We sell CNC drives online to small machine builders and to people refitting older machines, and we now need our own AC servo motor for feed axes, about 20,000 a year. It gives 1.5 kW at 3,000 rpm and runs up to 4,000. Torque is 4.8 N m rated, 9 N m at standstill and 42 N m in short bursts, in air up to 40 °C, and it must stay smooth at creeping feeds. Our amplifier exists: three phases up to 200 V, 11 A steady, 52 A peak. It reads absolute position at 18 bits a turn over RS-422, with 5 V and a 3.6 V battery line, and turns made while the power is off must count too. These are horizontal axes, so nothing has to hold when the power is off.

It must bolt up where customers' present motors sit: 130 mm square flange, four 9 mm holes for M8 on a 145 mm circle, 110 h7 pilot 3 mm high, plain 24 h6 shaft with 50 mm usable and its tip 55 mm from the face. Our cables fit an MS3102A18-10P and a CM10-R10P receptacle. Stay within 180 mm behind the face and 130 mm above the shaft's centre, without plugs. The shaft tip takes 980 N sideways and 490 N endways, and I want 20,000 h from the bearings. IP67 with plugs on, the shaft passage excepted; there is often gear oil on the machine's side of it.

Each motor goes out alone by parcel, so keep it under 10 kg, and shaft and sockets must arrive clean and unbent. Returns eat our margin. Position feedback is what I expect back most, so our bench must change it without opening the rest. Aim for €190 factory cost. We have the usual motor-trade shop and suppliers: machining, grinding, presses, casting of all kinds, forging, extrusion, plastics and rubber moulding, sintering, sheet metal, welding, winding, circuit boards, plating and paint.

## Design

The mounting side is fixed, so my freedom lies in the 180 mm behind the face. Two loads shape everything there: 42 N m between rotor and flange, and 980 N at a shaft tip 55 mm in front of it.

**Fitting 42 N m behind a 130 mm flange**

9 N m from 11 A asks for at least 0.82 N m/A. More turns give more torque per ampere but also more back voltage. At 0.87 N m/A it is 0.87 × 314 / √3 = 158 V between lines at 3,000 rpm, which leaves room under 200 V. At 4,000 rpm it is 210 V, so the amplifier has to weaken the field, and the buyer has yet to say whether it can.

A distributed winding is the first option. With eight poles its coils span about 38 mm at mid-slot, so their ends rise some 19 mm plus the bundle, say 26 mm. One coil per tooth needs only 11.5 mm. The difference at both ends would take my 162.5 mm motor to about 191 mm, so I take twelve teeth with a coil on each.

The stack is 132 sheets of 0.5 mm M400-50A, 66 mm long, about 120 mm outside and 82 mm in the bore. A closed ring would have to be wound through 2.6 mm slot mouths, with a lane left free for the needle. I stamp each sheet as a chain of twelve teeth on thin hinges, bend the baked stack open, wind it, close it and weld the one joint. That lets 94 turns of 0.63 mm wire fill about three quarters of the coil's section. Four coils per phase lie in parallel, so 11 A is 2.75 A per wire, or 8.8 A/mm². That is warm, and whether the class F winding stays below 155 °C at standstill has to be worked out.

The rotor is a turned C45 core with two rows of eight glued NdFeB magnets. At 4,000 rpm each 29 g magnet pulls outward with 0.029 × 0.037 × 419² = 188 N. That is 0.24 MPa on its glue, and glass tape backs it up. The air gap is 0.6 mm over the tape. Twelve slots and eight poles cog every 15°, so the rows stand 7.5° apart and cancel the main ripple. Two shallow flutes in each tooth work on the rest.

**The side load**

The bearings' middles are 95 mm apart and the tip is 69 mm ahead of the front one, which therefore carries 980 × 164 / 95 = 1,690 N. A 6205 at 14 kN would last about 3,200 h. A 6206 at 19.5 kN gives (19,500 / 1,690)³ = 1,536 million turns, or 8,500 h at 3,000 rpm. A 6306 at 26.7 kN would reach 20,000 h under the side load alone. But an outward end load and the wave washer's 130 N bring the front bearing to 0.56 × 1,690 + 1.9 × 620 = 2,120 N, where a 6306 lasts about 11,000 h and a 6307 at 33.5 kN about 22,000 h. The 6307's retainer screws would move out to about 44 mm radius and their bosses would run into the coil ends, which begin at 41.3 mm. The coils would have to move back, at a cost in length and mass. I drew the 6206, which falls short, so the front bearing must become a 6307, with shaft and seal to suit and the coils set back behind its retainer, an insulating sheet between. Of the 17.5 mm and 1.7 kg that the brief's limits leave, this takes at least 16 mm, as the coils begin 14 mm behind the face and the retainer would end at 30; the new length and mass, and the life at the new bearing spacing and of the hot grease, have to be worked out.

The front bearing is fixed both ways. The rear 6204 floats under a wave washer, because the aluminium housing grows more than the shaft. It carries 980 × 69 / 95 = 712 N, and at 12.7 kN lasts about 31,500 h. The shaft is C45, ground on its seats. Where the 24 mm end meets its shoulder, bending is 980 × 50 / 1,357 = 36 MPa, and 42 N m adds 15 MPa of shear. Even fourfold at the sharp corner, 144 MPa is well under the 250 or so that C45 bears in rotation, and the circlip groove bends at only 26 MPa, so strength is no issue.

**Housing, heat and grip**

One cast housing with the flange on it would save a joint. But 1° of draft over 79 mm is 1.4 mm on the radius, to be cut out of the very bore that must grip the stack. An extruded 6063 frame has no draft, brings its cooling grooves for nothing, and is sawn to length. The two ends are full of bosses, pockets and seats, so at 20,000 a year they are A380 die castings, machined where something fits.

The frame is shrunk on the stack with at least 0.08 mm. Aluminium outgrows steel by about 0.0013 mm per degree on this diameter, so the lightest grip is gone a little above 80 °C, which the frame may well reach. Two 5 mm pins through its underside therefore sit in a keyway of the stack. Peak torque puts 42 / 0.059 / 2 = 356 N on each.

The round joints are spigots with an O-ring at the root, where it passes no edge. A double-lip seal faces the machine's oil. Its land on the shaft has to be hardened, which the model doesn't call for yet. The power receptacle stands on a cast box on the rear bracket, between the corners kept free for the mounting bolts.

**Feedback that comes off alone**

A bought encoder would take a large share of €190, so I build one. A code disc on the motor shaft itself would be shortest. But its track must be centred to 0.003 mm while it turns, and every repair would repeat that on a whole motor. Instead a cast plate carries a short stainless spindle in two 688 bearings, with disc, reading chip and board, all set up as one unit. An Oldham coupling drives it: two sintered dogs and a PPS ring, fitted about a hundredth tight so there is no backlash. A magnet in the spindle's end lets two latches count turns on the battery. They sit on the board 0.9 mm from it, a quarter turn apart, so that they tell the direction too.

To change it, the bench removes four cover screws, unplugs the harness, removes four plate screws and pulls the unit off. A dowel clocks the plate to about 0.1°. The coupling can also engage half a turn round, which is two whole electrical cycles, so commutation is unaffected, though the machine's home position is not. A new unit needs its offset stored.

**Leads and order of building**

Three 1.5 mm² leads run from the power receptacle through a grommet and a quarter turn round the rear hub to a latching plug on a ring-shaped circuit board, which joins the coils. The loop is long enough to plug in with the bracket 35 mm off and turned a little toward the socket. Earth has its own screw in the bracket. The encoder harness loops behind its board, so the cover can be held aside.

The wound stator goes into the hot frame, then the pins. Flange, bearing and rotor go in from the front as one group, then the wired bracket, the coupling ring, the encoder and its cover.

**Against the brief**

- Torque, speed and smoothness: to be tested. I estimate 42 to 43 N m at 52 A, which is a thin margin.
- Heat at 40 °C: to be tested. I expect about 95 °C at the encoder, still to be worked out, so its chips are 105 °C grades or better. A JST GH harness connector, listed only to 85 °C, would fall 10 °C short, so the harness has a latching one for 105 °C.
- Mounting sizes and receptacles: met, with four 9 mm holes on 145 mm, pilot 110 h7 and shaft 24 h6. Behind the flange there is room for a bare M8 socket head, but a 16 mm washer would ride on the corner fillet, so the flange's back must be spot-faced there.
- Length and height: met as drawn, at 162.5 mm of 180, and 112.7 mm of 130 above the axis or 113.9 mm with the shipping cap. The length is open again until the 6307 is in, and will be at least 178.5 mm.
- Mass: met as drawn, 8.3 kg of 10; to be worked out again with the 6307.
- Shaft loads: met for strength. Bearing life: missed at full load, with 8,500 h at 980 N on the very tip and less with the end load added. 20,000 h holds up to about 740 N there without an end load.
- Position: 18 bits by disc and chip, sent by the board's controller through two line drivers. Its program is still to be written for our amplifier, and counting with the power off is to be tested. Accuracy is coarser than resolution, as 0.003 mm of eccentricity at 19 mm radius is 33 arc seconds, nearly seven counts.
- IP67 and the oil seal: to be tested.
- Feedback changed alone: met, by eight screws and a plug.
- Arriving clean and unbent: partly met. The shaft has a rust-inhibiting sleeve and the power socket a cap. The encoder socket has a push-on cap too, as its pins sit 2.5 mm below the rim, safe from most knocks but open to dirt. The carton, which must hold shaft and sockets clear of its walls, isn't drawn yet, and parcel drops are to be tested.
- €190: not costed, which needs suppliers' quotes before release. The die castings, the sawn extrusion, the open-wound stator and our own encoder serve it.

**Front bearing too small**

The model that follows still shows the 6206, and the bearing holds up the release.

design.py (build123d, millimetres) builds the pieces and their assembly, and ends with product, the parts list, where each made piece names the folder of its shop programs. Its other words: bodies: what moves as one, the first standing still; joins: how the copies of a body hold; joints: a tree, each at 0 in the pose drawn; loose: taken away before the rest moves; flexible: thin and springy; cables: drawn only; order: each copy with the way it comes from, and how far; show: about six seconds of the product at work; stands: false if it is held, hung or bolted down; mounted: what a wall, door or bench holds; in_place: wound, tied or threaded where it sits; carries: the load of its use; yearly: how many are made in a year; spec: the ratings, loads, sizes and flows of such a product; drives: what moves each axis; tolerances: datums, sizes and fits that matter, by piece. Part 1 of 3:

FILE: design.py
"""AC servo motor: 130 mm flange, 1.5 kW at 3000 rpm, 12 slots, 8 poles, absolute encoder.

Round pieces have their z along the shaft, toward its free end, and their y upward.
A station is a distance along the shaft from the mounting face. Sections are (radius, z[, fillet]).
"""
from functools import cache
from math import acos, cos, degrees, radians, sin, tan

from build123d import *


# ---- Shop allowances and fits
STOCK = 0.5                     # on the machined faces of the die castings
DRAFT, CORE_DRAFT, RESIN_DRAFT = 1, 2, 0.5
SHUT_OFF = 5                    # draft of a core that shuts on the other half of its die
EDGE_BREAK = 0.3                # round the mounting face, its bolt holes and the bracket's rear face
LEAD_IN, RELIEF = 0.5, 0.5      # chamfer of bores, spigots and shaft ends; room beside a bearing's inner ring
SLIP, CORE_FIT, STATOR_FIT, BEARING_FIT, STUB_FIT = 0.03, 0.06, 0.1, 0.01, 0.02
GLUE_LINE = 0.05
CORD, GROOVE_W, GROOVE_DEPTH = 1.5, 2, 1.15    # O-rings, and the groove of the one under the box
SPIGOT_L, SEAL_CORNER = 4, 2.05    # every sealed spigot, and the legs of the triangular groove at its root
GASKET_T, GASKET_GAP = 0.8, 0.65    # free and squeezed
DRILL_POINT, REAM = 140, 0.1    # a reamer takes so much off the diameter
PITCH = {2.5: 0.45, 3: 0.5, 4: 0.7, 5: 0.8}
TAP_DRILL = {2.5: 2.05, 3: 2.5, 4: 3.3, 5: 4.2}
CLEARANCE = {2.5: 2.9, 3: 3.4, 4: 4.5, 5: 5.5}
PILOT_LIMITS, SHAFT_LIMITS, SEAT_LIMITS = (-0.035, 0), (-0.013, 0), (0.002, 0.011)    # ISO 286: 110 h7, 24 h6, 20 and 30 k5
STACK_LIMITS = 0, 0.11          # the blank only grows as its die wears
FLANK_LIMIT = 0.01              # either way on the coupling's flanks; dogs and slots are gauged, sorted and paired 0.005 to 0.015 tight

# ---- Mounting interface: the usual 130 servo flange, holes on 145, pilot 110 h7, shaft 24 h6
FLANGE, FLANGE_T, CORNER_D = 130, 12, 165
PILOT_D, PILOT_H = 110, 3
MOUNT_CIRCLE, MOUNT_HOLE = 145, 9
SHAFT_D, SHAFT_L, SHAFT_USABLE = 24, 55, 50
AXIS_H = FLANGE / 2

# ---- Stations of the housing
FRAME_FRONT, FRAME_L, BRACKET_L, PLATE_T, COVER_L = -18, 79, 27, 6.5, 32
FRAME_REAR = FRAME_FRONT - FRAME_L
BRACKET_REAR = FRAME_REAR - BRACKET_L
PLATE_REAR = BRACKET_REAR - PLATE_T

# ---- Outline that neck, frame and rear bracket share
BODY_HALF, CROWN_R = 64.7, 350  # flats; the sides fall away from theirs on an arc
RECESS_AT, RECESS_R, EDGE_R = 42, 12, 0.8
FIN_FIRST, FIN_PITCH, FIN_GAP, FIN_COUNT, FIN_ROOT_R = 9, 6, 4, 4, 64.2
SIDE_GROOVE_AT, SIDE_GROOVE_W, SIDE_GROOVE_FLOOR = 25.5, 8, 60.8
TIE_FAR, TIE_NEAR = 58, 34      # frame screws, set like a pinwheel
TIE_THREAD = 13
DOWEL, DOWEL_D, DOWEL_L, DOWEL_IN, DOWEL_HOLE = (35.5, -56), 5, 12, 8, 5.2
NOTCH_W, NOTCH_DEPTH, NECK_BLEND = 13, 8.5, 1
LABEL_L, LABEL_W, LABEL_T, LABEL_R, LABEL_AT = 27, 25, 0.2, 0.6, -56.5    # one on each side

# ---- Stator
SLOTS, STATOR_D, STATOR_BORE = 12, 120, 82
SHEET_T, SHEETS, STACK_FRONT = 0.5, 132, -25.5    # stacked to length within one sheet; 1.5 is free behind the stack
STACK_L = SHEETS * SHEET_T
STACK_REAR = STACK_FRONT - STACK_L
FRONT_REGISTER = STATOR_D - 1.5    # leaves a shoulder for the stack
TOOTH_W, SHOE_BACK, YOKE_FLAT, SLOT_MOUTH, SHOE_TIP = 12.5, 43.5, 52, 2.6, 42.2
FLUTE_D, FLUTE_DEPTH = 3, 0.8   # two in each tooth's face, against the cogging that the skew leaves
HINGE_AT, HINGE_D, BUTT = 59.1, 0.8, 0.02    # relief hole inside each hinge; the butt joint between two segments
KEY_D, KEY_L, KEY_TIP, KEY_STATIONS = 5, 6, 58.2, (-45, -80)    # pins through the frame's underside
KEY_FIT = 0.06                  # they are driven into the stack's keyway, and bed themselves in its flanks
KEYWAY_W, KEYWAY_FLOOR = KEY_D - KEY_FIT, 58
PEG_D, PEG_FIT, PEG_L, PEG_RADII = 1.6, 0.06, 2.5, (42.8, 53.5)
LINER_T, LINER_R, LINER_FLAP, LINER_GAP, CUFF = 0.25, 0.3, 3, 0.25, 2.6    # cuffs and flaps leave 3 of creepage to the iron
BAR_R, BAR_WALL = 1.9, 2
BAR_H = CUFF + BAR_R
CHEEK_H, CHEEK_W, INNER_CHEEK_T, OUTER_CHEEK_T = 11.5, 19, 2.2, 2.6
OUTER_CHEEK_AT = YOKE_FLAT + LINER_T + OUTER_CHEEK_T / 2
STAND_W, STAND_H, RING_PEG_D, RING_PEG_PLAY = 4, 1.5, 1.8, 0.3
TERMINAL_D, TERMINAL_L, TERMINAL_IN, TERMINAL_PITCH, TERMINAL_FIT, TERMINAL_HOLE = 1, 8, 3.5, 9, 0.01, 1.4
WIRE_D, TURNS = 0.63, 94        # laid in ten layers; with its enamel the wire fills 76 % of the coil's section
BOARD_T, RING_D, RING_BORE = 1.6, 112, 64
RING_REAR = STACK_REAR - CHEEK_H - STAND_H - BOARD_T
COUPLER_R, COUPLER_ANGLE, COUPLER_PITCH, COUPLER_HOLE, COUPLER_PINS_AT = 41.5, 195, 5.7, 1.8, 4    # the leads' socket on the ring
COUPLER_W, COUPLER_L, COUPLER_H, PLUG_IN, PLUG_OUT = 18, 14, 7, 7, 9
LEAD_D, LEAD_PITCH, LEAD_LOOP_R, LEAD_BEND = 2.4, 3, 45, 11
PHASE_RISE, EARTH_RISE = 2.5, 1    # the leads run straight so far above the grommet
FRONT_ROOM_R, REAR_ROOM_R = 57, 58.3    # round the coil ends, inside the end castings

# ---- Rotor
POLES, SKEW = 8, 7.5
CORE_D, CORE_BORE, CORE_STEP_D, CORE_DISH_D, CORE_DISH = 69, 36, 60, 52, 2
MAGNET_L, MAGNET_CROWN, MAGNET_ARC_R, MAGNET_W, BAND_T = 32, 40.1, 20, 25, 0.3
SPACER_D, SPACER_T, SPACER_PLAY, FINGER_TOP, FINGER_L = 75, 1, 0.2, 37, 8
BALANCE_D, BALANCE_T = 75, 1.5
CORE_FRONT = -26
CORE_L = 2 * (MAGNET_L + BALANCE_T) + SPACER_T
COLLAR_D, NECK_D = 38, 26
CENTRE_D = 3                    # 60 degree centres for grinding

# ---- Bearings and their seats
FRONT_BEARING, REAR_BEARING, SPINDLE_BEARING = (30, 62, 16), (20, 47, 14), (8, 16, 5)    # 6206, 6204, 688
FRONT_BEARING_AT, REAR_BEARING_AT = -6, -102    # their front faces
FRONT_BEARING_REAR = FRONT_BEARING_AT - FRONT_BEARING[2]
CLIP_GROOVE_D, CLIP_GROOVE_W, CLIP_T = 28.6, 1.6, 1.5     # DIN 471, 30
SEAL_D, SEAL_W, SEAL_LIP_D, SEAL_LEAD = 45, 7, 42, 2.4    # the shaft's 30 degree lead-in starts at 27.2, as DIN 3760 asks
RETAINER_D, RETAINER_BORE, RETAINER_T, RETAINER_SCREW_R, RETAINER_SINK, RETAINER_HEAD = 80, 55, 3, 34.8, 6.8, 6.72
HUB_FACE = FRONT_BEARING_REAR + 0.15    # the bearing stands proud, so that the retainer clamps it at any width
WAVE_GAP, REAR_WAVE, SPINDLE_WAVE = 2, (39, 46.6, 0.45, 2.3, 4), (12.8, 15.7, 0.18, 1.1, 3)    # bore, outside, thickness, height as drawn, waves
WAVES_FREE = 3.3, 1.6
WEB_FRONT, WEB_REAR, RIB_T, RIB_H = -2, -6.5, 3, 4
# Cored pockets that keep the end castings' walls even
POCKET_WALL, FACE_POCKET, FACE_POCKET_L, CORNER_POCKET_D, CORNER_POCKET_AT = 3, 9, 56, 4, (46.5, 59.8)
LOBE_POCKET_D, FLANK_POCKET_D, FLANK_POCKET_AT, LOBE_POCKET_L, TIE_CORE_D = 6, 5, (25, 59.2), 21, 7.2
PEDESTAL_POCKET, PEDESTAL_POCKETS = (22, 8), ((-17.2, 8), (17.2, 5))    # size; place and depth of each
BRACKET_WALL, ENCODER_REGISTER = 4, 40
EARTH_HEIGHT, EARTH_SEAT, LUG_T, LUG_L = 34, -17.5, 0.8, 11
EARTH_SPOT_D, LUG_ANGLE = 11, 75

# ---- Connector box and power receptacle MS3102A18-10P
BOX_AT, BOX_SIDE, PEDESTAL_TOP, PEDESTAL_W = -102, 13, 69, 58
FOOT_REAR, FOOT_FRONT, FOOT_W, FOOT_T, FOOT_SEAT = -21.5, 5, 57, 6, 4
FOOT_SCREW_X, FOOT_SCREW_Y, SPOT_R = (-18, 0.5), 24.5, 4
TOWER, TOWER_H, TOWER_BULGE, TOWER_DROP, LEDGE_H, BOX_BLEND = 36, 21, 2, 3.5, 11, 1
TOWER_BORE, TOWER_FLOOR = 29, 2.5
PASSAGE_D, PASSAGE_X, PASSAGE_RING = 16, -8.5, 19
GROMMET_AT, GROMMET_T, GROMMET_R = 58, 6, 2.6
MS_FLANGE, MS_FLANGE_T, MS_HOLES, MS_THREAD_D, MS_SHELL_H = 35, 3, 27, 28.6, 19
MS_SHELL_BORE, MS_INSERT_D, MS_BARREL_L, MS_CUP_L, MS_PIN_PITCH = 24.6, 20, 6, 3.5, 6.3
CAP_T, POWER_CAP = 1.2, (MS_THREAD_D, 34.5, 31, 14.5)    # what it grips, rim, skirt, height

# ---- Encoder and its receptacle CM10-R10P
ENCODER_SQUARE, ENCODER_CORNER_D, COVER_FLANGE_T = 84, 100, 7
BARREL_D, BARREL_EDGE_R, COVER_WALL, COVER_REGISTER = 79, 2, 2.5, 74
PLATE_SCREW_R, PLATE_SCREW_ANGLE, COVER_SCREW_R, COVER_SCREW_ANGLE, COVER_NOTCH_W = 45, 51, 44, 38, 9.4
PLATE_DOWEL_D, PLATE_DOWEL_L, PLATE_DOWEL_IN = 3, 8, 5
PAD_SIDE, PAD_W, PAD_TOP, PAD_AT, PAD_BLENDS, PAD_BAND = -11, 23.5, 48.5, -20.5, (10, 3), 0.3
PAD_POCKET_AT, PAD_POCKET_D, PAD_POCKET_L = (-19, 36.5), 4.5, 13
CM_FLANGE, CM_FLANGE_T, CM_HOLES, CM_SHELL_D, CM_SHELL_H = 22.5, 2, 16.5, 13.6, 8.5
CM_SHELL_BORE, CM_BARREL_D, CM_BARREL_L, CM_CUP_L, CM_PIN_PITCH, PAD_HOLE = 11.4, 13, 6, 2.5, 2.2, 17
CM_EARS_D = 16
SIGNAL_CAP = CM_EARS_D, 20, 18.2, 6    # ends above the heads of the flange's screws
STUB_D, DOG_HUB, DOG_SPAN, DOG_W, DOG_T, DOG_BOSS_D, DOG_BOSS = 7, 14, 23, 4, 3, 10.5, 0.5
DOG_FIT, DOG_ROOT_W, DOG_GROUND = 0.01, 4.3, 7.3
OLDHAM_D, OLDHAM_BORE, OLDHAM_PLAY, OLDHAM_LEAD = 24, 15.4, 0.2, 1
DOG_AT = REAR_BEARING_AT - REAR_BEARING[2] - 1
SPINDLE_FRONT_BEARING, SPINDLE_GAP, SPINDLE_BOND = -2, 1, 0.02    # from the plate's front face; between the bearings; play of their bonded seats
SPINDLE_REAR_BEARING = SPINDLE_FRONT_BEARING - SPINDLE_BEARING[2] - SPINDLE_GAP
SPINDLE_SEAT = SPINDLE_REAR_BEARING - SPINDLE_BEARING[2]
SPINDLE_BORE, SPINDLE_LIP_D, HUB_END = SPINDLE_BEARING[1] + SPINDLE_BOND, 14, SPINDLE_SEAT - 1.5
DISC_D, DISC_BORE, DISC_T, DISC_AT, DISC_SEAT_D = 44, 10, 1, -16.5, 22
TURN_MAGNET_D, TURN_MAGNET_L, TURN_MAGNET_AT = 6, 2.5, -16
BOARD_D, POST_R, POST_D, POST_END, POST_ANGLES = 64, 27.5, 6.5, -20.5, (90, 210, 330)
BOARD_DOWEL_D, BOARD_DOWEL_L, BOARD_DOWEL_IN, BOARD_DOWEL_HOLE, BOARD_DOWEL_ANGLES = 2, 6, 4, 2.05, (0, 180)
HEAD_AT, HEADER_AT, HEADER_WAYS, HEADER_PITCH = (0, -19), (PAD_SIDE, 20), 8, 1.25
SOT_23, SO_8, CONTROLLER, REGULATOR = (2.9, 2.4, 1.1), (4.9, 6, 1.6), (7, 7, 1), (4.5, 4, 1.5)    # chips, measured over their leads
LATCH_R, CONTROLLER_AT, REGULATOR_AT = 3, (10, 6), (20, 8)
DRIVERS_AT, ARRAYS_AT = ((4.5, 18), (11, 18)), ((-1.5, 16.5), (-1.5, 20.5))

# ---- Shipping sleeve
SLEEVE_FROM, SLEEVE_TO, SLEEVE_T, SLEEVE_MOUTH_D, RUBBER_AT, RUBBER_W = 8, 82, 0.2, 29, 36, 5

# ---- Screws with captive washers: thread, length, head
TIE_FRONT, TIE_REAR, PLATE_SCREW, BOX_SCREW = (5, 20, "socket"), (5, 40, "socket"), (4, 14, "socket"), (3, 10, "socket")
COVER_SCREW, SMALL_SCREW, EARTH_SCREW = (3, 14, "pan"), (2.5, 8, "pan"), (4, 8, "pan")
SOCKET_HEAD = {3: (5.5, 3, 2.5), 4: (7, 4, 3), 5: (8.5, 5, 4)}    # across, high, key
PAN_HEAD = {2.5: (5, 2.1), 3: (5.6, 2.4), 4: (8, 3.1)}
WASHERS = {2.5: (6, 0.5, 0.6), 3: (6.5, 0.5, 0.7), 4: (8, 0.8, 1), 5: (9, 1, 1.3)}    # across, plain, spring


def polar(r, angle):
    return r * cos(radians(angle)), r * sin(radians(angle))


def rotated(x, y, angle):
    return x * cos(radians(angle)) - y * sin(radians(angle)), x * sin(radians(angle)) + y * cos(radians(angle))


def square(pitch):
    return [(a * pitch / 2, b * pitch / 2) for a, b in ((1, 1), (-1, 1), (-1, -1), (1, -1))]


def lean(height, angle=CORE_DRAFT):
    return abs(height) * tan(radians(angle))


QUARTERS = (0, 90, 180, 270)
TEETH, HALF_SLOT = [k * 360 / SLOTS for k in range(SLOTS)], 180 / SLOTS
TIES = [rotated(TIE_NEAR, TIE_FAR, a) for a in QUARTERS]
LOBE_POCKETS = [rotated(*DOWEL, a) for a in QUARTERS[1:]]
MOUNTS = [polar(MOUNT_CIRCLE / 2, 45 + a) for a in QUARTERS]
RETAINER_SCREWS = [polar(RETAINER_SCREW_R, 45 + a) for a in QUARTERS]
PLATE_SCREWS = [polar(PLATE_SCREW_R, PLATE_SCREW_ANGLE + a) for a in QUARTERS]
COVER_SCREWS = [polar(COVER_SCREW_R, COVER_SCREW_ANGLE + a) for a in QUARTERS]
POSTS = [polar(POST_R, a) for a in POST_ANGLES]
BOARD_DOWELS = [polar(POST_R, a) for a in BOARD_DOWEL_ANGLES]
PLATE_DOWEL = POSTS[1]
EARTH = (BOX_SIDE, EARTH_HEIGHT)
FOOT_SCREWS = [(x, side * FOOT_SCREW_Y) for x in FOOT_SCREW_X for side in (1, -1)]
TERMINALS = [rotated(OUTER_CHEEK_AT, side * TERMINAL_PITCH / 2, a) for a in TEETH for side in (1, -1)]
FLUTES = [polar((STATOR_BORE - FLUTE_D) / 2 + FLUTE_DEPTH, a + side * SKEW / 2) for a in TEETH for side in (1, -1)]
RING_PEGS = [polar(OUTER_CHEEK_AT, a) for a in TEETH]
COUPLER_PINS = [rotated(COUPLER_R + k * COUPLER_PITCH, COUPLER_PINS_AT, COUPLER_ANGLE) for k in (1, 0, -1)]
GROMMET_HOLES = [polar(GROMMET_R, -a) for a in QUARTERS]    # U, V, W and earth
MS_PINS = square(MS_PIN_PITCH)[::-1]    # A, B, C and D of insert 18-10: clockwise from the key, seen on the pins' tips
CM_PINS = [(row * CM_PIN_PITCH, (k - (n - 1) / 2) * CM_PIN_PITCH) for row, n in ((-1, 3), (0, 4), (1, 3)) for k in range(n)]
# Depth of thread in the blind holes
PLATE_THREAD, EARTH_THREAD, FOOT_THREAD, TOWER_THREAD, PAD_THREAD, POST_THREAD, RETAINER_THREAD = 7, 6.4, 5.7, 6.2, 5.2, 6.2, 8
# The pedestal's top, seen as the box sees it, in the rear bracket; the pad's top in the encoder cover
PEDESTAL = Plane((BOX_SIDE, PEDESTAL_TOP, BOX_AT - FRAME_REAR), x_dir=(0, 0, 1), z_dir=(0, 1, 0))
PAD = Plane((PAD_SIDE, PAD_TOP, PAD_AT), x_dir=(0, 0, 1), z_dir=(0, 1, 0))


# ---- Sketches and features that several pieces use

def outline(points, plane=Plane.XY):
    """A polygon; a third number rounds that corner."""
    with BuildSketch() as sketch:
        Polygon(*[p[:2] for p in points], align=None)
        for p in points:
            if len(p) > 2:
                fillet(sketch.vertices().sort_by_distance(p[:2])[0], p[2])
    return plane * sketch.sketch


def section(points):
    return outline(points, Plane.XZ)


def ring_section(bore, outside, z0, z1):
    return section([(bore / 2, z0), (outside / 2, z0), (outside / 2, z1), (bore / 2, z1)])


def to_axis(contour):
    """All that lies inside a turned contour."""
    return section([(0, contour[0][1]), *contour, (0, contour[-1][1])])


def to_outside(contour, radius=CORNER_D):
    """All that lies outside a turned contour."""
    return section([(radius, contour[0][1]), *contour, (radius, contour[-1][1])])


def spigot(bore, face, way):
    """Contour of the spigot for that bore, from its end to the joint face; the pair is fine-turned to IT7."""
    r, end = (bore - SLIP) / 2, face + way * SPIGOT_L
    return [(r - 0.3, end), (r, end - way * 0.3), (r, face)]


def sealed_mouth(bore, face, way):
    """Contour of that bore's mouth. The O-ring lies at the spigot's root and passes no edge; the chamfer squeezes it by a fifth as the joint closes."""
    return [(bore / 2 + SEAL_CORNER, face), (bore / 2, face + way * SEAL_CORNER)]


def drill_depth(d, thread):
    return thread + 2 * PITCH[d]


def blind_hole(d, depth):
    """A drilled hole from z = 0 down, with the drill's point."""
    with BuildPart() as hole:
        revolve(section([(0, 0), (d / 2, 0), (d / 2, -depth), (0, -depth - d / 2 / tan(radians(DRILL_POINT / 2)))]), Axis.Z)
    return hole.part


def tapped_hole(d, thread):
    with BuildPart() as hole:
        add(blind_hole(TAP_DRILL[d], drill_depth(d, thread)))
        Cylinder(d / 2, thread, align=HANGING)
    return hole.part


def reamed_hole(d, depth):
    with BuildPart() as hole:
        add(blind_hole(d - REAM, depth + 1))
        Cylinder(d / 2, depth, align=HANGING)
    return hole.part


def tapered(d, height, angle=CORE_DRAFT):
    """A boss or core pin of that size at its root, z = 0; a negative height points down."""
    with BuildPart() as pin:
        revolve(to_axis([(d / 2, 0), (d / 2 - lean(height, angle), height)]), Axis.Z)
    return pin.part


def rib(inner, outer, height):
    """A drafted radial rib along x that stands on z = 0."""
    top = RIB_T / 2 - lean(height)
    with BuildPart() as blade:
        extrude(outline([(-RIB_T / 2, 0), (RIB_T / 2, 0), (top, height), (-top, height)], Plane.YZ.offset(inner)), outer - inner, dir=(1, 0, 0))
    return blade.part


def drafted(sketch, height, angle=DRAFT):
    """A flat sketch drawn along z, narrowing as it goes."""
    way = Vector(0, 0, 1 if height > 0 else -1)
    with BuildPart() as prism:
        extrude(sketch, abs(height), dir=way)
        sides = [f for f in prism.faces() if abs(f.normal_at().Z) < 0.5]
        draft(sides, Plane(sketch.faces()[0].center(), z_dir=way), angle)
    return prism.part


def rim(part, z):
    """The outer edge of the flat face at that z."""
    return part.faces().filter_by(Plane.XY).filter_by_position(Axis.Z, z - 0.01, z + 0.01).sort_by(SortBy.AREA)[-1].outer_wire()


def clipped_square(side, corner_d, z):
    with BuildSketch(Plane.XY.offset(z)) as sketch:
        Rectangle(side, side)
        Circle(corner_d / 2, mode=Mode.INTERSECT)
        fillet(sketch.vertices(), 2)
    return sketch.sketch


def body_outline(z, half_height=BODY_HALF, pedestal=0):
    """The square with crowned sides and four recesses for the mounting bolts."""
    with BuildSketch(Plane.XY.offset(z)) as sketch:
        Rectangle(2 * BODY_HALF, 2 * half_height)
        for side in (1, -1):
            with Locations((side * (FLANGE / 2 - CROWN_R), 0)):
                Circle(CROWN_R, mode=Mode.INTERSECT)
        if pedestal:
            with Locations((BOX_SIDE, pedestal)):
                Rectangle(PEDESTAL_W, pedestal - RECESS_AT, align=(Align.CENTER, Align.MAX))
        with Locations(square(2 * RECESS_AT + FLANGE)):
            RectangleRounded(FLANGE, FLANGE, RECESS_R, mode=Mode.SUBTRACT)
        fillet([v for v in sketch.vertices() if abs(min(abs(v.X), abs(v.Y)) - RECESS_AT) < 0.01 and max(abs(v.X), abs(v.Y)) > TIE_FAR], EDGE_R)
    return sketch.sketch


def notch(centre, width, angle, z):
    """A slot that runs out from a screw's place."""
    with BuildSketch(Plane.XY.offset(z)) as sketch:
        with Locations(Location(centre, angle)):
            SlotCenterPoint((width, 0), (0, 0), width)
    return sketch.sketch


STANDING, HANGING = (Align.CENTER, Align.CENTER, Align.MIN), (Align.CENTER, Align.CENTER, Align.MAX)
OVER = Rot(180, 0, 0)

# ---- Front flange
FLANGE_FACE = [(PILOT_D / 2 - LEAD_IN, PILOT_H), ((PILOT_D - SLIP) / 2, PILOT_H - LEAD_IN), ((PILOT_D - SLIP) / 2, 0)]
FLANGE_SEAL_BORE = [(SEAL_D / 2 + LEAD_IN, PILOT_H), (SEAL_D / 2, PILOT_H - LEAD_IN), (SEAL_D / 2, PILOT_H - SEAL_W), (SEAL_LIP_D / 2, PILOT_H - SEAL_W)]
FLANGE_BORE = [(FRONT_BEARING[1] / 2 + LEAD_IN, HUB_FACE), (FRONT_BEARING[1] / 2, HUB_FACE + LEAD_IN), (FRONT_BEARING[1] / 2, FRONT_BEARING_AT),
               (RETAINER_BORE / 2, FRONT_BEARING_AT), (RETAINER_BORE / 2, FRONT_BEARING_AT + RELIEF), (SEAL_LIP_D / 2, FRONT_BEARING_AT + RELIEF), (SEAL_LIP_D / 2, PILOT_H - SEAL_W)]
FLANGE_SPIGOT = spigot(FRONT_REGISTER, FRAME_FRONT, -1)
FRONT_HUB_R, FLANGE_LIP = 35.5, PILOT_H - SEAL_W - 0.7


def face_pockets():
    """Lighten one corner from the mounting face, between pilot, rim, bolt and frame screw."""
    with BuildSketch() as sketch:
        with Locations((FLANGE / 2 - POCKET_WALL, FLANGE / 2 - POCKET_WALL)):
            Rectangle(FACE_POCKET_L, FACE_POCKET_L, align=Align.MAX)
        Circle(PILOT_D / 2 + POCKET_WALL + STOCK, mode=Mode.SUBTRACT)
        with Locations(MOUNTS[0]):
            Circle(MOUNT_HOLE / 2 + POCKET_WALL, mode=Mode.SUBTRACT)
        with Locations((TIE_NEAR, MOUNTS[0][1])):
            Rectangle(FLANGE, FLANGE, align=Align.MIN, mode=Mode.SUBTRACT)
        add(notch(TIES[0], NOTCH_W + 2 * POCKET_WALL, 90, 0), mode=Mode.SUBTRACT)
        fillet(sketch.vertices(), 1.2)
        with Locations(CORNER_POCKET_AT):
            Circle(CORNER_POCKET_D / 2)
    return sketch.faces()


def flange_cores():
    """The pins of the front and of the rear half: holes that are drilled afterwards, and pockets in the lobes."""
    front = [Pos(*p, STOCK) * tapered(MOUNT_HOLE - 2 * STOCK + 0.4, -FLANGE_T - STOCK) for p in MOUNTS]
    rear = [Pos(*p, FRAME_FRONT - STOCK) * tapered(CLEARANCE[5] - STOCK, STOCK - FRAME_FRONT - NOTCH_DEPTH) for p in TIES]
    return front, rear + [Pos(*p, FRAME_FRONT - STOCK) * tapered(LOBE_POCKET_D, STOCK - FRAME_FRONT - FACE_POCKET - POCKET_WALL, 3) for p in LOBE_POCKETS]


def neck_blend():
    """The fillet between the neck and the back of one corner."""
    reach = FLANGE / 2 - 3
    with BuildLine(Plane.XY.offset(-FLANGE_T)) as root:
        FilletPolyline((reach, RECESS_AT), (RECESS_AT, RECESS_AT), (RECESS_AT, reach), radius=RECESS_R)
    with BuildSketch(Plane((reach, RECESS_AT, -FLANGE_T), x_dir=(0, 1, 0), z_dir=(-1, 0, 0))) as corner:
        Rectangle(2 * NECK_BLEND, 2 * NECK_BLEND)
        with Locations((NECK_BLEND - 0.02, NECK_BLEND - 0.02)):
            Circle(NECK_BLEND, mode=Mode.SUBTRACT)
    with BuildPart() as blend:
        sweep(corner.sketch.faces().sort_by(SortBy.AREA)[-1], root.line)
    return blend.part


@cache
def flange_casting():
    end, hub = FRAME_FRONT - SPIGOT_L, HUB_FACE - STOCK
    seat, seal = FRONT_BEARING[1] / 2 - STOCK, SEAL_D / 2 - STOCK
    with BuildPart() as casting:
        add(drafted(clipped_square(FLANGE, CORNER_D, -FLANGE_T), FLANGE_T + STOCK))
        add(drafted(body_outline(-FLANGE_T, FLANGE / 2), FRAME_FRONT - STOCK + FLANGE_T))
        with PolarLocations(0, 4):
            add(neck_blend())
        add(tapered(PILOT_D + 2 * STOCK + 0.2, PILOT_H))
        with Locations((0, 0, FRAME_FRONT)):
            add(tapered(FRONT_REGISTER + 2 * STOCK + 0.3, hub - FRAME_FRONT))
        # Recess in the pilot, and the room for the coil ends round the bearing hub
        revolve(section([(26.5, PILOT_H), (27.5, WEB_FRONT, 1.5), (50, WEB_FRONT, 1.5), (51, PILOT_H)]), Axis.Z, mode=Mode.SUBTRACT)
        revolve(section([(FRONT_HUB_R, hub), (FRONT_HUB_R + lean(hub - WEB_REAR), WEB_REAR, 1.5), (FRONT_ROOM_R - lean(hub - WEB_REAR), WEB_REAR, 1.5), (FRONT_ROOM_R, hub)]), Axis.Z, mode=Mode.SUBTRACT)
        with Locations((0, 0, WEB_REAR + 1)):
            with Locations(RETAINER_SCREWS):
                add(tapered(9, hub - WEB_REAR - 1))
            with PolarLocations(0, SLOTS, HALF_SLOT):
                add(rib(FRONT_HUB_R - 1, FRONT_ROOM_R + 1, -RIB_H - 1))
        with Locations((0, 0, WEB_FRONT - 1)), PolarLocations(0, SLOTS):
            add(rib(25, 52, RIB_H))
        # Cored bores, pockets and holes, and the notches for the frame screws
        revolve(to_axis([(seat, hub), (seat - lean(FRONT_BEARING[2], DRAFT), FRONT_BEARING_AT - STOCK), (SEAL_LIP_D / 2 - STOCK + 0.1, FRONT_BEARING_AT - STOCK),
                         (SEAL_LIP_D / 2 - STOCK, FLANGE_LIP), (SEAL_LIP_D / 2 - STOCK + 0.05, PILOT_H - SEAL_W + STOCK), (seal - 0.2, PILOT_H - SEAL_W + STOCK), (seal, PILOT_H)]), Axis.Z, mode=Mode.SUBTRACT)
        with Locations((0, 0, STOCK)), PolarLocations(0, 4):
            add([drafted(pocket, -FACE_POCKET - STOCK, 3) for pocket in face_pockets()], mode=Mode.SUBTRACT)
        for centre, angle in zip(TIES, QUARTERS):
            add(drafted(notch(centre, NOTCH_W, angle + 90, -NOTCH_DEPTH), NOTCH_DEPTH + 1, -CORE_DRAFT), mode=Mode.SUBTRACT)
        for pins in flange_cores():
            add(pins, mode=Mode.SUBTRACT)
    return casting.part


def make_front_flange():
    end = FRAME_FRONT - SPIGOT_L
    with BuildPart() as flange:
        add(flange_casting())
        split(bisect_by=Plane.XY.offset(end), keep=Keep.TOP)
        revolve(to_outside(FLANGE_FACE), Axis.Z, mode=Mode.SUBTRACT)
        revolve(to_outside(FLANGE_SPIGOT), Axis.Z, mode=Mode.SUBTRACT)
        revolve(to_axis([(FRONT_ROOM_R - 5, end), (FRONT_ROOM_R - 5, HUB_FACE), *FLANGE_BORE]), Axis.Z, mode=Mode.SUBTRACT)
        revolve(to_axis(FLANGE_SEAL_BORE[:-1]), Axis.Z, mode=Mode.SUBTRACT)
        with Locations(Location(), Pos(0, 0, -FLANGE_T) * OVER), Locations(MOUNTS):
            CounterSinkHole(MOUNT_HOLE / 2, MOUNT_HOLE / 2 + EDGE_BREAK, FLANGE_T, counter_sink_angle=90)
        with Locations(TIES):
            Hole(CLEARANCE[5] / 2)
        with Locations([Pos(*p, HUB_FACE) * OVER for p in RETAINER_SCREWS]):
            add(tapped_hole(3, RETAINER_THREAD), mode=Mode.SUBTRACT)
        with Locations(Pos(*DOWEL, FRAME_FRONT) * OVER):
            add(blind_hole(DOWEL_HOLE, DOWEL_L - DOWEL_IN + 0.5), mode=Mode.SUBTRACT)
        chamfer(rim(flange.part, 0).edges(), EDGE_BREAK)
    return flange.part


# ---- Frame
FRAME_BORE = [*sealed_mouth(STATOR_D, -FRAME_L, 1), (STATOR_D / 2, STACK_FRONT - FRAME_FRONT), (FRONT_REGISTER / 2, STACK_FRONT - FRAME_FRONT), *sealed_mouth(FRONT_REGISTER, 0, -1)[::-1]]


@cache
def frame_profile():
    """The extruded section."""
    with BuildSketch() as fins:
        with Locations([(side * (FIN_FIRST + k * FIN_PITCH), 0) for side in (1, -1) for k in range(FIN_COUNT)]):
            Rectangle(FIN_GAP, FLANGE + 2)
        Circle(FIN_ROOT_R, mode=Mode.SUBTRACT)
    with BuildSketch() as profile:
        add(body_outline(0))
        add(fins.sketch, mode=Mode.SUBTRACT)
        with GridLocations(2 * SIDE_GROOVE_FLOOR + SIDE_GROOVE_W, 2 * SIDE_GROOVE_AT, 2, 2):
            RectangleRounded(SIDE_GROOVE_W, SIDE_GROOVE_W, EDGE_R, mode=Mode.SUBTRACT)
        Circle(FRONT_REGISTER / 2 - 1, mode=Mode.SUBTRACT)
    return profile.sketch


def make_frame():
    """Its holes are drilled from the solid once the bore is turned, so that they stand true to it."""
    with BuildPart() as frame:
        extrude(frame_profile(), FRAME_L, dir=(0, 0, -1))
        revolve(to_axis(FRAME_BORE), Axis.Z, mode=Mode.SUBTRACT)
        for end, facing in ((0, Rot()), (-FRAME_L, OVER)):
            with Locations([Pos(*p, end) * facing for p in TIES]):
                add(tapped_hole(5, TIE_THREAD), mode=Mode.SUBTRACT)
            with Locations(Pos(*DOWEL, end) * facing):
                add(reamed_hole(DOWEL_D, DOWEL_IN), mode=Mode.SUBTRACT)
        with Locations([Pos(0, -BODY_HALF, z - FRAME_FRONT) * Rot(90, 0, 0) for z in KEY_STATIONS]):
            Cylinder(KEY_D / 2, KEY_L, align=HANGING, mode=Mode.SUBTRACT)
    return frame.part


# ---- Rear bracket
REAR_SEAT = REAR_BEARING_AT - FRAME_REAR - REAR_BEARING[2] - WAVE_GAP
REAR_HUB_END, REAR_HUB_R = REAR_BEARING_AT - FRAME_REAR + 1, 27.5
BRACKET_BORE = [(REAR_BEARING[1] / 2 + LEAD_IN, REAR_HUB_END), (REAR_BEARING[1] / 2, REAR_HUB_END - LEAD_IN), (REAR_BEARING[1] / 2, REAR_SEAT), (ENCODER_REGISTER / 2, REAR_SEAT),
                *sealed_mouth(ENCODER_REGISTER, -BRACKET_L, 1)[::-1]]
BRACKET_SPIGOT = spigot(STATOR_D, 0, 1)


def pedestal_cores():
    """The pins of the slide: the way for the leads, and a pocket on each side of it."""
    with BuildSketch() as pocket:
        RectangleRounded(*PEDESTAL_POCKET, 2)
    pins = [tapered(PASSAGE_D + 0.2, -20), *[Pos(0, y) * drafted(pocket.sketch, -depth - 2, 3) for y, depth in PEDESTAL_POCKETS]]
    return [PEDESTAL * Pos(PASSAGE_X, 0, 2) * pin for pin in pins]


def bracket_cores():
    """The pins of the front half: holes for the frame screws, which stay as cast, and pockets in the lobes; one is milled out for the dowel."""
    flanks = [rotated(side * FLANK_POCKET_AT[0], FLANK_POCKET_AT[1], a) for side in (1, -1) for a in QUARTERS]
    pockets = [(DOWEL, DOWEL_HOLE - STOCK), *[(p, LOBE_POCKET_D) for p in LOBE_POCKETS], *[(p, FLANK_POCKET_D) for p in flanks]]
    holes = [Pos(*p, STOCK) * tapered(TIE_CORE_D, -BRACKET_L - 2 * STOCK, 1.5) for p in TIES]
    return holes + [Pos(*p, STOCK) * tapered(d, -LOBE_POCKET_L, 1.5) for p, d in pockets]


@cache
def bracket_casting():
    floor, rear = BRACKET_WALL - BRACKET_L, -BRACKET_L - STOCK
    seat, register = REAR_BEARING[1] / 2 - STOCK, ENCODER_REGISTER / 2 - STOCK
    with BuildPart() as casting:
        add(drafted(body_outline(STOCK, pedestal=PEDESTAL_TOP + 2 * STOCK), rear - STOCK))
        add(tapered(STATOR_D + 2 * STOCK + 0.3, SPIGOT_L))
        revolve(to_axis([(REAR_ROOM_R, SPIGOT_L), (REAR_ROOM_R - lean(SPIGOT_L - floor, 1.5), floor, 1.5), (REAR_HUB_R + lean(REAR_HUB_END - floor), floor, 1.5), (REAR_HUB_R, REAR_HUB_END),
                         (seat, REAR_HUB_END), (seat - lean(REAR_SEAT - REAR_HUB_END, DRAFT), REAR_SEAT + STOCK), (register, REAR_SEAT + STOCK), (register - 0.2, rear)]), Axis.Z, mode=Mode.SUBTRACT)
        with Locations((0, 0, floor - 1)):
            with PolarLocations(0, 8, PLATE_SCREW_ANGLE):
                add(rib(REAR_HUB_R - 1, REAR_ROOM_R + 1, RIB_H + 1))
            with Locations(PLATE_SCREWS):
                add(tapered(9.5, 7.5))
            with Locations(PLATE_DOWEL):
                add(tapered(7.5, 4))
            with Locations(EARTH):
                add(tapered(10, EARTH_SEAT + STOCK - floor + 1))
        add(pedestal_cores() + bracket_cores(), mode=Mode.SUBTRACT)
    return casting.part


def make_rear_bracket():
    with BuildPart() as bracket:
        add(bracket_casting())
        revolve(to_outside(BRACKET_SPIGOT), Axis.Z, mode=Mode.SUBTRACT)
        revolve(to_axis(BRACKET_BORE), Axis.Z, mode=Mode.SUBTRACT)
        split(bisect_by=Plane.XY.offset(-BRACKET_L), keep=Keep.TOP)
        split(bisect_by=PEDESTAL, keep=Keep.BOTTOM)
        with Locations(DOWEL):
            Cylinder(DOWEL_HOLE / 2, DOWEL_L - DOWEL_IN + 0.5, align=HANGING, mode=Mode.SUBTRACT)
        with Locations((*EARTH, EARTH_SEAT)):
            Cylinder(EARTH_SPOT_D / 2, STOCK, align=STANDING, mode=Mode.SUBTRACT)
            add(tapped_hole(4, EARTH_THREAD), mode=Mode.SUBTRACT)
        with Locations([Pos(*p, -BRACKET_L) * OVER for p in PLATE_SCREWS]):
            add(tapped_hole(4, PLATE_THREAD), mode=Mode.SUBTRACT)
        with Locations(Pos(*PLATE_DOWEL, -BRACKET_L) * OVER):
            add(blind_hole(PLATE_DOWEL_D + 0.1, PLATE_DOWEL_L - PLATE_DOWEL_IN + 0.5), mode=Mode.SUBTRACT)
        with Locations(PEDESTAL):
            with Locations(FOOT_SCREWS):
                add(tapped_hole(3, FOOT_THREAD), mode=Mode.SUBTRACT)
            with Locations((PASSAGE_X, 0)):
                add(plain_ring(PASSAGE_RING + CORD - GROOVE_W, PASSAGE_RING + CORD + GROOVE_W, -GROOVE_DEPTH), mode=Mode.SUBTRACT)
        chamfer(rim(bracket.part, -BRACKET_L).edges(), EDGE_BREAK)
    return bracket.part


# ---- Connector box: x along the shaft, z up, origin under the receptacle
def tower_outline():
    half = TOWER / 2
    with BuildSketch() as sketch:
        with BuildLine():
            Polyline((half, half), (-half, half), (-half, -half), (half, -half))
            ThreePointArc((half, -half), (half + TOWER_BULGE, 0), (half, half))
        make_face()
        fillet(sketch.vertices(), 2)
    return sketch.sketch


def box_lower_cores():
    """The way for the leads, and a pocket under each corner of the tower."""
    pockets = [Pos(x, y, -TOWER_DROP if x > 0 else 0) * tapered(5.5, LEDGE_H + (TOWER_DROP - 1 if x > 0 else 0)) for x, y in square(MS_HOLES + 0.5)]
    return [Pos(PASSAGE_X, 0) * tapered(PASSAGE_D, LEDGE_H - 3, SHUT_OFF), *pockets]


def foot_blend(side):
    """The fillet between the foot's top and one side of the tower."""
    wall, start = TOWER / 2 - lean(FOOT_T, DRAFT), 2 - TOWER / 2
    with BuildPart() as blend:
        with BuildSketch(Plane.YZ.offset(start)):
            with Locations((side * wall, FOOT_T)):
                Rectangle(2 * BOX_BLEND - 0.2, 2 * BOX_BLEND - 0.2)
                with Locations((side * (BOX_BLEND - 0.03), BOX_BLEND - 0.02)):
                    Circle(BOX_BLEND, mode=Mode.SUBTRACT)
        extrude(amount=FOOT_FRONT - start - 1)
    return blend.part


@cache
def box_casting():
    with BuildSketch() as foot:
        with Locations(((FOOT_REAR + FOOT_FRONT) / 2, 0)):
            RectangleRounded(FOOT_FRONT - FOOT_REAR, FOOT_W, 1.2)
    with BuildSketch() as ledge:
        with Locations((FOOT_REAR + 0.2, 0)):
            Rectangle(8, TOWER - 1, align=(Align.MIN, Align.CENTER))
    with BuildSketch() as chin:
        add(tower_outline())
        split(bisect_by=Plane.YZ.offset(FOOT_FRONT + 0.3))
    with BuildPart() as casting:
        add(drafted(foot.sketch, FOOT_T))
        fillet(casting.edges().group_by(Axis.Z)[-1], 0.6)
        add(drafted(ledge.sketch, LEDGE_H))
        fillet(casting.edges().group_by(Axis.Z)[-1].sort_by(Axis.X)[0], 2.5)
        add(drafted(tower_outline(), TOWER_H))
        add(drafted(chin.sketch, -TOWER_DROP))
        for side in (1, -1):
            add(foot_blend(side))
        revolve(to_axis([(TOWER_BORE / 2, TOWER_H), (TOWER_BORE / 2 - lean(TOWER_H - TOWER_FLOOR), TOWER_FLOOR, 1)]), Axis.Z, mode=Mode.SUBTRACT)
        add(box_lower_cores(), mode=Mode.SUBTRACT)
    return casting.part


def spot_face(x, y):
    """Middle of the square that is milled out of a corner of the foot."""
    return x + (SPOT_R if x > PASSAGE_X else -SPOT_R), y + (SPOT_R if y > 0 else -SPOT_R)


def make_connector_box():
    with BuildPart() as box:
        add(box_casting())
        with BuildSketch(Plane.XY.offset(FOOT_SEAT)):
            with Locations([spot_face(*p) for p in FOOT_SCREWS]):
                RectangleRounded(4 * SPOT_R, 4 * SPOT_R, SPOT_R)
        extrude(amount=FOOT_T, mode=Mode.SUBTRACT)
        with Locations(FOOT_SCREWS):
            Hole(CLEARANCE[3] / 2)
        with Locations((0, 0, TOWER_H)), Locations(square(MS_HOLES)):
            add(tapped_hole(3, TOWER_THREAD), mode=Mode.SUBTRACT)
    return box.part


# ---- Encoder plate
PLATE_FRONT_SPIGOT, PLATE_REAR_SPIGOT = spigot(ENCODER_REGISTER, 0, 1), spigot(COVER_REGISTER, -PLATE_T, -1)
PLATE_BORE = [(SPINDLE_BORE / 2 + 0.3, SPINDLE_FRONT_BEARING), (SPINDLE_BORE / 2, SPINDLE_FRONT_BEARING - 0.3), (SPINDLE_BORE / 2, SPINDLE_SEAT), (SPINDLE_LIP_D / 2, SPINDLE_SEAT), (SPINDLE_LIP_D / 2, HUB_END)]


@cache
def plate_casting():
    end, floor, bore, lip, posts = -PLATE_T - SPIGOT_L, -5.5, SPINDLE_BORE / 2 - STOCK + 0.2, SPINDLE_LIP_D / 2 - STOCK, POST_END - STOCK
    with BuildPart() as casting:
        add(drafted(clipped_square(ENCODER_SQUARE, ENCODER_CORNER_D, STOCK), -PLATE_T - 2 * STOCK))
        add(tapered(ENCODER_REGISTER + 2 * STOCK + 0.3, SPIGOT_L))
        with Locations((0, 0, -PLATE_T)):
            add(tapered(COVER_REGISTER + 2 * STOCK + 0.3, -SPIGOT_L))
        revolve(to_axis([(33.5, end), (33.5 - lean(end - floor), floor, 1)]), Axis.Z, mode=Mode.SUBTRACT)
        with Locations((0, 0, floor)):
            add(tapered(23.5, HUB_END - floor))
            with Locations(POSTS + BOARD_DOWELS):
                add(tapered(POST_D + 2 * lean(POST_END - floor), posts - floor))
        revolve(to_axis([(15, SPIGOT_L), (15 - lean(SPIGOT_L - SPINDLE_FRONT_BEARING), SPINDLE_FRONT_BEARING, 1), (bore, SPINDLE_FRONT_BEARING),
                         (bore - lean(SPINDLE_SEAT - SPINDLE_FRONT_BEARING), SPINDLE_SEAT + STOCK), (lip, SPINDLE_SEAT + STOCK), (lip - 0.1, HUB_END)]), Axis.Z, mode=Mode.SUBTRACT)
    return casting.part


def make_encoder_plate():
    with BuildPart() as plate:
        add(plate_casting())
        split(bisect_by=Plane.XY.offset(POST_END), keep=Keep.TOP)
        revolve(to_outside(PLATE_FRONT_SPIGOT), Axis.Z, mode=Mode.SUBTRACT)
        revolve(to_outside(PLATE_REAR_SPIGOT), Axis.Z, mode=Mode.SUBTRACT)
        revolve(to_axis(PLATE_BORE), Axis.Z, mode=Mode.SUBTRACT)
        with Locations(PLATE_SCREWS):
            Hole(CLEARANCE[4] / 2)
        with Locations(COVER_SCREWS):
            Hole(3 / 2)
        with Locations(PLATE_DOWEL):
            add(reamed_hole(PLATE_DOWEL_D, PLATE_DOWEL_IN), mode=Mode.SUBTRACT)
        with Locations([Pos(*p, POST_END) * OVER for p in POSTS]):
            add(tapped_hole(2.5, POST_THREAD), mode=Mode.SUBTRACT)
        with Locations([Pos(*p, POST_END) * OVER for p in BOARD_DOWELS]):
            add(reamed_hole(BOARD_DOWEL_D, BOARD_DOWEL_IN), mode=Mode.SUBTRACT)
    return plate.part


# ---- Encoder cover
COVER_BORE = [*sealed_mouth(COVER_REGISTER, 0, -1), (COVER_REGISTER / 2, -SPIGOT_L - LEAD_IN), (COVER_REGISTER / 2 - 1, -SPIGOT_L - LEAD_IN)]


def pad_core():
    return PAD * tapered(PAD_HOLE, -21, 1.5)


def cover_shape():
    """The cover's outside: flange, barrel and the pad that blends into it."""
    with BuildSketch(Plane.XY.offset(-COVER_FLANGE_T)) as barrel:
        Circle(BARREL_D / 2)
        with Locations((PAD_SIDE, 0)):
            Rectangle(PAD_W + 1, PAD_TOP + 3, align=(Align.CENTER, Align.MIN))
        for side, radius in zip((-1, 1), PAD_BLENDS):
            fillet(barrel.vertices().sort_by_distance((PAD_SIDE + side * PAD_W / 2, BARREL_D / 2 - 3))[0], radius)
    with BuildPart() as shape:
        add(drafted(barrel.sketch, COVER_FLANGE_T - COVER_L))
        fillet([e for e in shape.edges().group_by(Axis.Z)[0] if e.center().Y < PAD_TOP], BARREL_EDGE_R)
        split(bisect_by=PAD, keep=Keep.BOTTOM)
        wedge = [(ENCODER_SQUARE / 2 - lean(COVER_FLANGE_T, DRAFT), -COVER_FLANGE_T), (PAD_TOP, -COVER_FLANGE_T - 0.3), (PAD_TOP, -COVER_FLANGE_T)]
        extrude(outline(wedge, Plane.YZ), BARREL_D, both=True, mode=Mode.SUBTRACT)
        add(drafted(clipped_square(ENCODER_SQUARE, ENCODER_CORNER_D, 0), -COVER_FLANGE_T))
        # The slide leaves a band across the flange's top
        with BuildSketch() as band:
            with Locations((PAD_SIDE, ENCODER_SQUARE / 2 + PAD_BAND)):
                Rectangle(PAD_W + 1, 2, align=(Align.CENTER, Align.MAX))
        add(drafted(band.sketch, -COVER_FLANGE_T))
        for centre, angle in zip(PLATE_SCREWS, QUARTERS):
            add(drafted(notch(centre, COVER_NOTCH_W, PLATE_SCREW_ANGLE + angle, 0), -COVER_FLANGE_T, -DRAFT), mode=Mode.SUBTRACT)
    return shape.part


def cover_rooms():
    """The inside, and a pocket under the pad's thick corner."""
    r, floor = COVER_REGISTER / 2 - STOCK + 0.2, COVER_WALL - COVER_L
    with BuildPart() as room:
        revolve(to_axis([(r, 0), (r - lean(floor / 2, DRAFT), floor / 2), (r - lean(floor, 1.5), floor, 0.6)]), Axis.Z)
    return [room.part, Pos(*PAD_POCKET_AT) * tapered(PAD_POCKET_D, -PAD_POCKET_L)]

@cache
def cover_casting():
    with BuildPart() as casting:
        add(cover_shape())
        add(cover_rooms(), mode=Mode.SUBTRACT)
        add(pad_core(), mode=Mode.SUBTRACT)
    return casting.part


def make_encoder_cover():
    with BuildPart() as cover:
        add(cover_casting())
        revolve(to_axis(COVER_BORE[:-1]), Axis.Z, mode=Mode.SUBTRACT)
        with Locations(COVER_SCREWS):
            Hole(CLEARANCE[3] / 2)
        with Locations(PAD), Locations(square(CM_HOLES)):
            add(tapped_hole(2.5, PAD_THREAD), mode=Mode.SUBTRACT)
    return cover.part


def make_label():
    with BuildPart() as label:
        with BuildSketch():
            RectangleRounded(LABEL_L, LABEL_W, LABEL_R)
        extrude(amount=LABEL_T)
    return label.part


# ---- Stator
SLOT_FLOOR = (YOKE_FLAT / cos(radians(HALF_SLOT)), 0)


def slot_points():
    """One slot about the x axis, open toward the bore."""
    side = [(STATOR_BORE / 2 - 1, SLOT_MOUTH / 2), (SHOE_TIP, SLOT_MOUTH / 2, 0.3), (*rotated(SHOE_BACK, -TOOTH_W / 2, HALF_SLOT), 0.5), (*rotated(YOKE_FLAT, -TOOTH_W / 2, HALF_SLOT), 0.5)]
    return [*[(p[0], -p[1], *p[2:]) for p in side], (*SLOT_FLOOR, 0.5), *side[::-1]]


def keyway_points():
    """The notch in the back of a tooth about the x axis: the winder grips it there, and the frame's pins key it."""
    return [(STATOR_D / 2 + 1, -KEYWAY_W / 2), (STATOR_D / 2 + 1, KEYWAY_W / 2), (KEYWAY_FLOOR, KEYWAY_W / 2, 0.3), (KEYWAY_FLOOR, -KEYWAY_W / 2, 0.3)]


def weld_notch_points():
    """Takes the place of one hinge, about the x axis: the chain's two ends meet under it, and the weld lies in it."""
    return [(STATOR_D / 2 + 1, -HINGE_D), (STATOR_D / 2 + 1, HINGE_D), (HINGE_AT - HINGE_D / 2, HINGE_D, 0.3), (HINGE_AT - HINGE_D / 2, -HINGE_D, 0.3)]


def make_lamination():
    """A chain of twelve tooth segments on thin hinges at the rim. The stack is opened out to be wound, then closed, and its two ends are laser-welded."""
    with BuildPart() as lamination:
        with BuildSketch():
            Circle((STATOR_D + STATOR_FIT) / 2)
            Circle(STATOR_BORE / 2, mode=Mode.SUBTRACT)
            with PolarLocations(0, SLOTS, HALF_SLOT):
                add(outline(slot_points()), mode=Mode.SUBTRACT)
                Rectangle(HINGE_AT, BUTT, align=(Align.MIN, Align.CENTER), mode=Mode.SUBTRACT)
            with Locations([polar(HINGE_AT, a + HALF_SLOT) for a in TEETH[1:]]):
                Circle(HINGE_D / 2, mode=Mode.SUBTRACT)
            with Locations(Rot(0, 0, HALF_SLOT)):
                add(outline(weld_notch_points()), mode=Mode.SUBTRACT)
            with PolarLocations(0, SLOTS):
                add(outline(keyway_points()), mode=Mode.SUBTRACT)
            for r in PEG_RADII:
                with PolarLocations(r, SLOTS):
                    Circle(PEG_D / 2, mode=Mode.SUBTRACT)
            with Locations(FLUTES):
                Circle(FLUTE_D / 2, mode=Mode.SUBTRACT)
        extrude(amount=SHEET_T)
    return lamination.part


def free_side(u, inset):
    """A place on the side of a coil that faces its neighbour, so far inside the liner's back; x runs along the tooth."""
    return u, u * tan(radians(HALF_SLOT)) - LINER_GAP - inset


def liner_path(inset):
    """Corners of the slot liner, so far inside its back: flap, shoe, tooth, yoke, flap."""
    near, far, flank = SHOE_BACK + inset, YOKE_FLAT - inset, TOOTH_W / 2 + inset
    return [free_side(SHOE_BACK + LINER_FLAP, inset), free_side(near, inset), (near, flank), (far, flank), free_side(far, inset), free_side(YOKE_FLAT - LINER_FLAP, inset)]


def creased(back, face, radius):
    """The section of a film between two paths; radius is that inside its creases."""
    return outline([back[0], *[(*p, radius + LINER_T) for p in back[1:-1]], back[-1], face[-1], *[(*p, radius) for p in face[-2:0:-1]], face[0]])


def make_slot_liner():
    """Wraps one side of a coil; its cuffs rest on the ends of the stack. Origin at the middle of the stack."""
    def cuff_path(inset):
        return [(SHOE_BACK + 1, TOOTH_W / 2 + inset), liner_path(inset)[3], (YOKE_FLAT - inset, free_side(YOKE_FLAT, 1)[1])]
    with BuildPart() as liner:
        extrude(creased(liner_path(0), liner_path(LINER_T), LINER_R), STACK_L / 2 + CUFF, both=True)
        for way in (1, -1):
            extrude(Pos(0, 0, way * STACK_L / 2) * creased(cuff_path(-LINER_T), cuff_path(0), LINER_R + LINER_T), CUFF, dir=(0, 0, way))
    return liner.part


def insulator_pocket():
    with BuildSketch() as sketch:
        with Locations(((SHOE_BACK + YOKE_FLAT) / 2, 0)):
            RectangleRounded(YOKE_FLAT - SHOE_BACK - 1, TOOTH_W - 2 * (LINER_T + BAR_WALL), 1)
    return drafted(sketch.sketch, BAR_H - BAR_WALL)


def make_tooth_insulator():
    """Pressed into one end of a tooth by two pegs: a rounded bar between two cheeks. The outer cheek takes two terminals, and a stand with a peg for the connection ring."""
    slope, half = lean(CHEEK_H, RESIN_DRAFT + 0.1), TOOTH_W / 2 - LINER_T
    with BuildPart() as insulator:
        for u, t in ((SHOE_BACK - INNER_CHEEK_T / 2, INNER_CHEEK_T), (OUTER_CHEEK_AT, OUTER_CHEEK_T)):
            with BuildPart() as cheek:
                with Locations((u, 0)):
                    Wedge(t, CHEEK_H, CHEEK_W, slope, slope, t - slope, CHEEK_W - slope, rotation=(90, 0, 0), align=(Align.CENTER, Align.MIN, Align.CENTER))
                fillet(cheek.edges().filter_by(Axis.X).group_by(Axis.Z)[-1], 3)
        bar = [(-half, 0), (half, 0), (half - 0.05, BAR_H, BAR_R - 2 * LINER_T), (0.05 - half, BAR_H, BAR_R - 2 * LINER_T)]
        extrude(outline(bar, Plane.YZ.offset(SHOE_BACK - 1)), OUTER_CHEEK_AT - SHOE_BACK + 1, dir=(1, 0, 0))
        add(insulator_pocket(), mode=Mode.SUBTRACT)
        with Locations([(r, 0) for r in PEG_RADII]):
            Cylinder((PEG_D + PEG_FIT) / 2, PEG_L, align=HANGING)
        chamfer(insulator.edges().group_by(Axis.Z)[0], 0.3)
        with Locations((OUTER_CHEEK_AT, 0, CHEEK_H)):
            Box(OUTER_CHEEK_T - 2 * slope, STAND_W, STAND_H, align=STANDING)
            Cylinder(RING_PEG_D / 2, STAND_H + BOARD_T + 0.8, align=STANDING)
        chamfer(insulator.edges().sort_by(Axis.Z)[-1], 0.5)
        with Locations([(*p, CHEEK_H) for p in TERMINALS[:2]]):
            Cylinder((TERMINAL_D - TERMINAL_FIT) / 2, TERMINAL_IN, align=HANGING, mode=Mode.SUBTRACT)
    return insulator.part


def make_coil():
    """The envelope of the winding on one tooth, with its two ends wrapped round their terminals; origin at the middle of the stack."""
    inner_w, inner_l, ends = TOOTH_W + 2 * LINER_T, STACK_L + 2 * BAR_H, (SHOE_BACK + LINER_T, YOKE_FLAT - LINER_T)
    wrap, rises = -STACK_L / 2 - CHEEK_H - 0.1, YOKE_FLAT - 1.5
    with BuildPart() as coil:
        for u in ends:
            build = free_side(u, LINER_T)[1] - inner_w / 2
            with BuildSketch(Plane.YZ.offset(u)):
                RectangleRounded(inner_w + 2 * build, inner_l + 2 * build, BAR_R + build)
        loft(ruled=True)
        with BuildSketch(Plane.YZ):
            RectangleRounded(inner_w, inner_l, BAR_R)
        extrude(amount=STATOR_D, mode=Mode.SUBTRACT)
        fillet(coil.edges().group_by(Axis.X)[0] + coil.edges().group_by(Axis.X)[-1], WIRE_D / 2)
        for u, v in TERMINALS[:2]:
            with Locations((rises, v, wrap - WIRE_D)):
                Box(WIRE_D, WIRE_D, CHEEK_H - BAR_H - 3, align=STANDING)
                Box(u - rises - TERMINAL_D / 2 - 0.1, WIRE_D, WIRE_D, align=(Align.MIN, Align.CENTER, Align.MIN))
            with Locations((u, v, wrap)):
                add(plain_ring(TERMINAL_D, TERMINAL_D + 2 * WIRE_D, -2 * WIRE_D))
    return coil.part


def make_connection_ring():
    with BuildPart() as ring:
        add(plain_ring(RING_BORE, RING_D, BOARD_T))
        for places, d in ((TERMINALS, TERMINAL_HOLE), (RING_PEGS, RING_PEG_D + RING_PEG_PLAY), (COUPLER_PINS, COUPLER_HOLE)):
            with Locations(places):
                Hole(d / 2)
    return ring.part


# ---- Rotor
SHAFT_REAR = DOG_AT - DOG_BOSS - DOG_T
# Steps of the shaft from its tip: diameter, station at which the step ends
SHAFT_STEPS = [(SHAFT_D - BEARING_FIT, SHAFT_L - SHAFT_USABLE), (FRONT_BEARING[0] - SLIP, FRONT_BEARING_AT + CLIP_GROOVE_W), (FRONT_BEARING[0] + BEARING_FIT, FRONT_BEARING_REAR),
               (COLLAR_D, CORE_FRONT), (CORE_BORE + CORE_FIT, CORE_FRONT - CORE_L + CORE_DISH), (NECK_D, REAR_BEARING_AT), (REAR_BEARING[0] + BEARING_FIT, DOG_AT), (STUB_D + STUB_FIT, SHAFT_REAR)]


def stepped(steps, start, chamfer_of=lambda d: 0.3):
    """Contour of a stepped shaft, with a chamfer wherever a step stands proud."""
    points, sizes = [], [0, *[d for d, _ in steps], 0]
    for before, (d, end), after in zip(sizes, steps, sizes[2:]):
        edge = chamfer_of(d)
        points += [(d / 2 - edge, start), (d / 2, start - edge)] if d - before > 2 * edge else [(d / 2, start)]
        points += [(d / 2, end + edge), (d / 2 - edge, end)] if d - after > 2 * edge else [(d / 2, end)]
        start = end
    return points


def shaft_contour():
    """With the long lead-in for the oil seal on its second step."""
    points = stepped(SHAFT_STEPS, SHAFT_L, lambda d: LEAD_IN if d > REAR_BEARING[0] else 0.3)
    r, z = SHAFT_STEPS[1][0] / 2, SHAFT_STEPS[0][1]
    return [*points[:3], (r - lean(SEAL_LEAD, 30), z), (r, z - SEAL_LEAD), *points[5:]]


def make_shaft():
    with BuildPart() as shaft:
        revolve(to_axis(shaft_contour()), Axis.Z)
        revolve(ring_section(CLIP_GROOVE_D, COLLAR_D, FRONT_BEARING_AT, FRONT_BEARING_AT + CLIP_GROOVE_W), Axis.Z, mode=Mode.SUBTRACT)
        with Locations(Pos(0, 0, SHAFT_L) * OVER, Pos(0, 0, SHAFT_REAR)):
            Cone(CENTRE_D / 2, 0, CENTRE_D / 2 / tan(radians(30)), align=STANDING, mode=Mode.SUBTRACT)
    return shaft.part
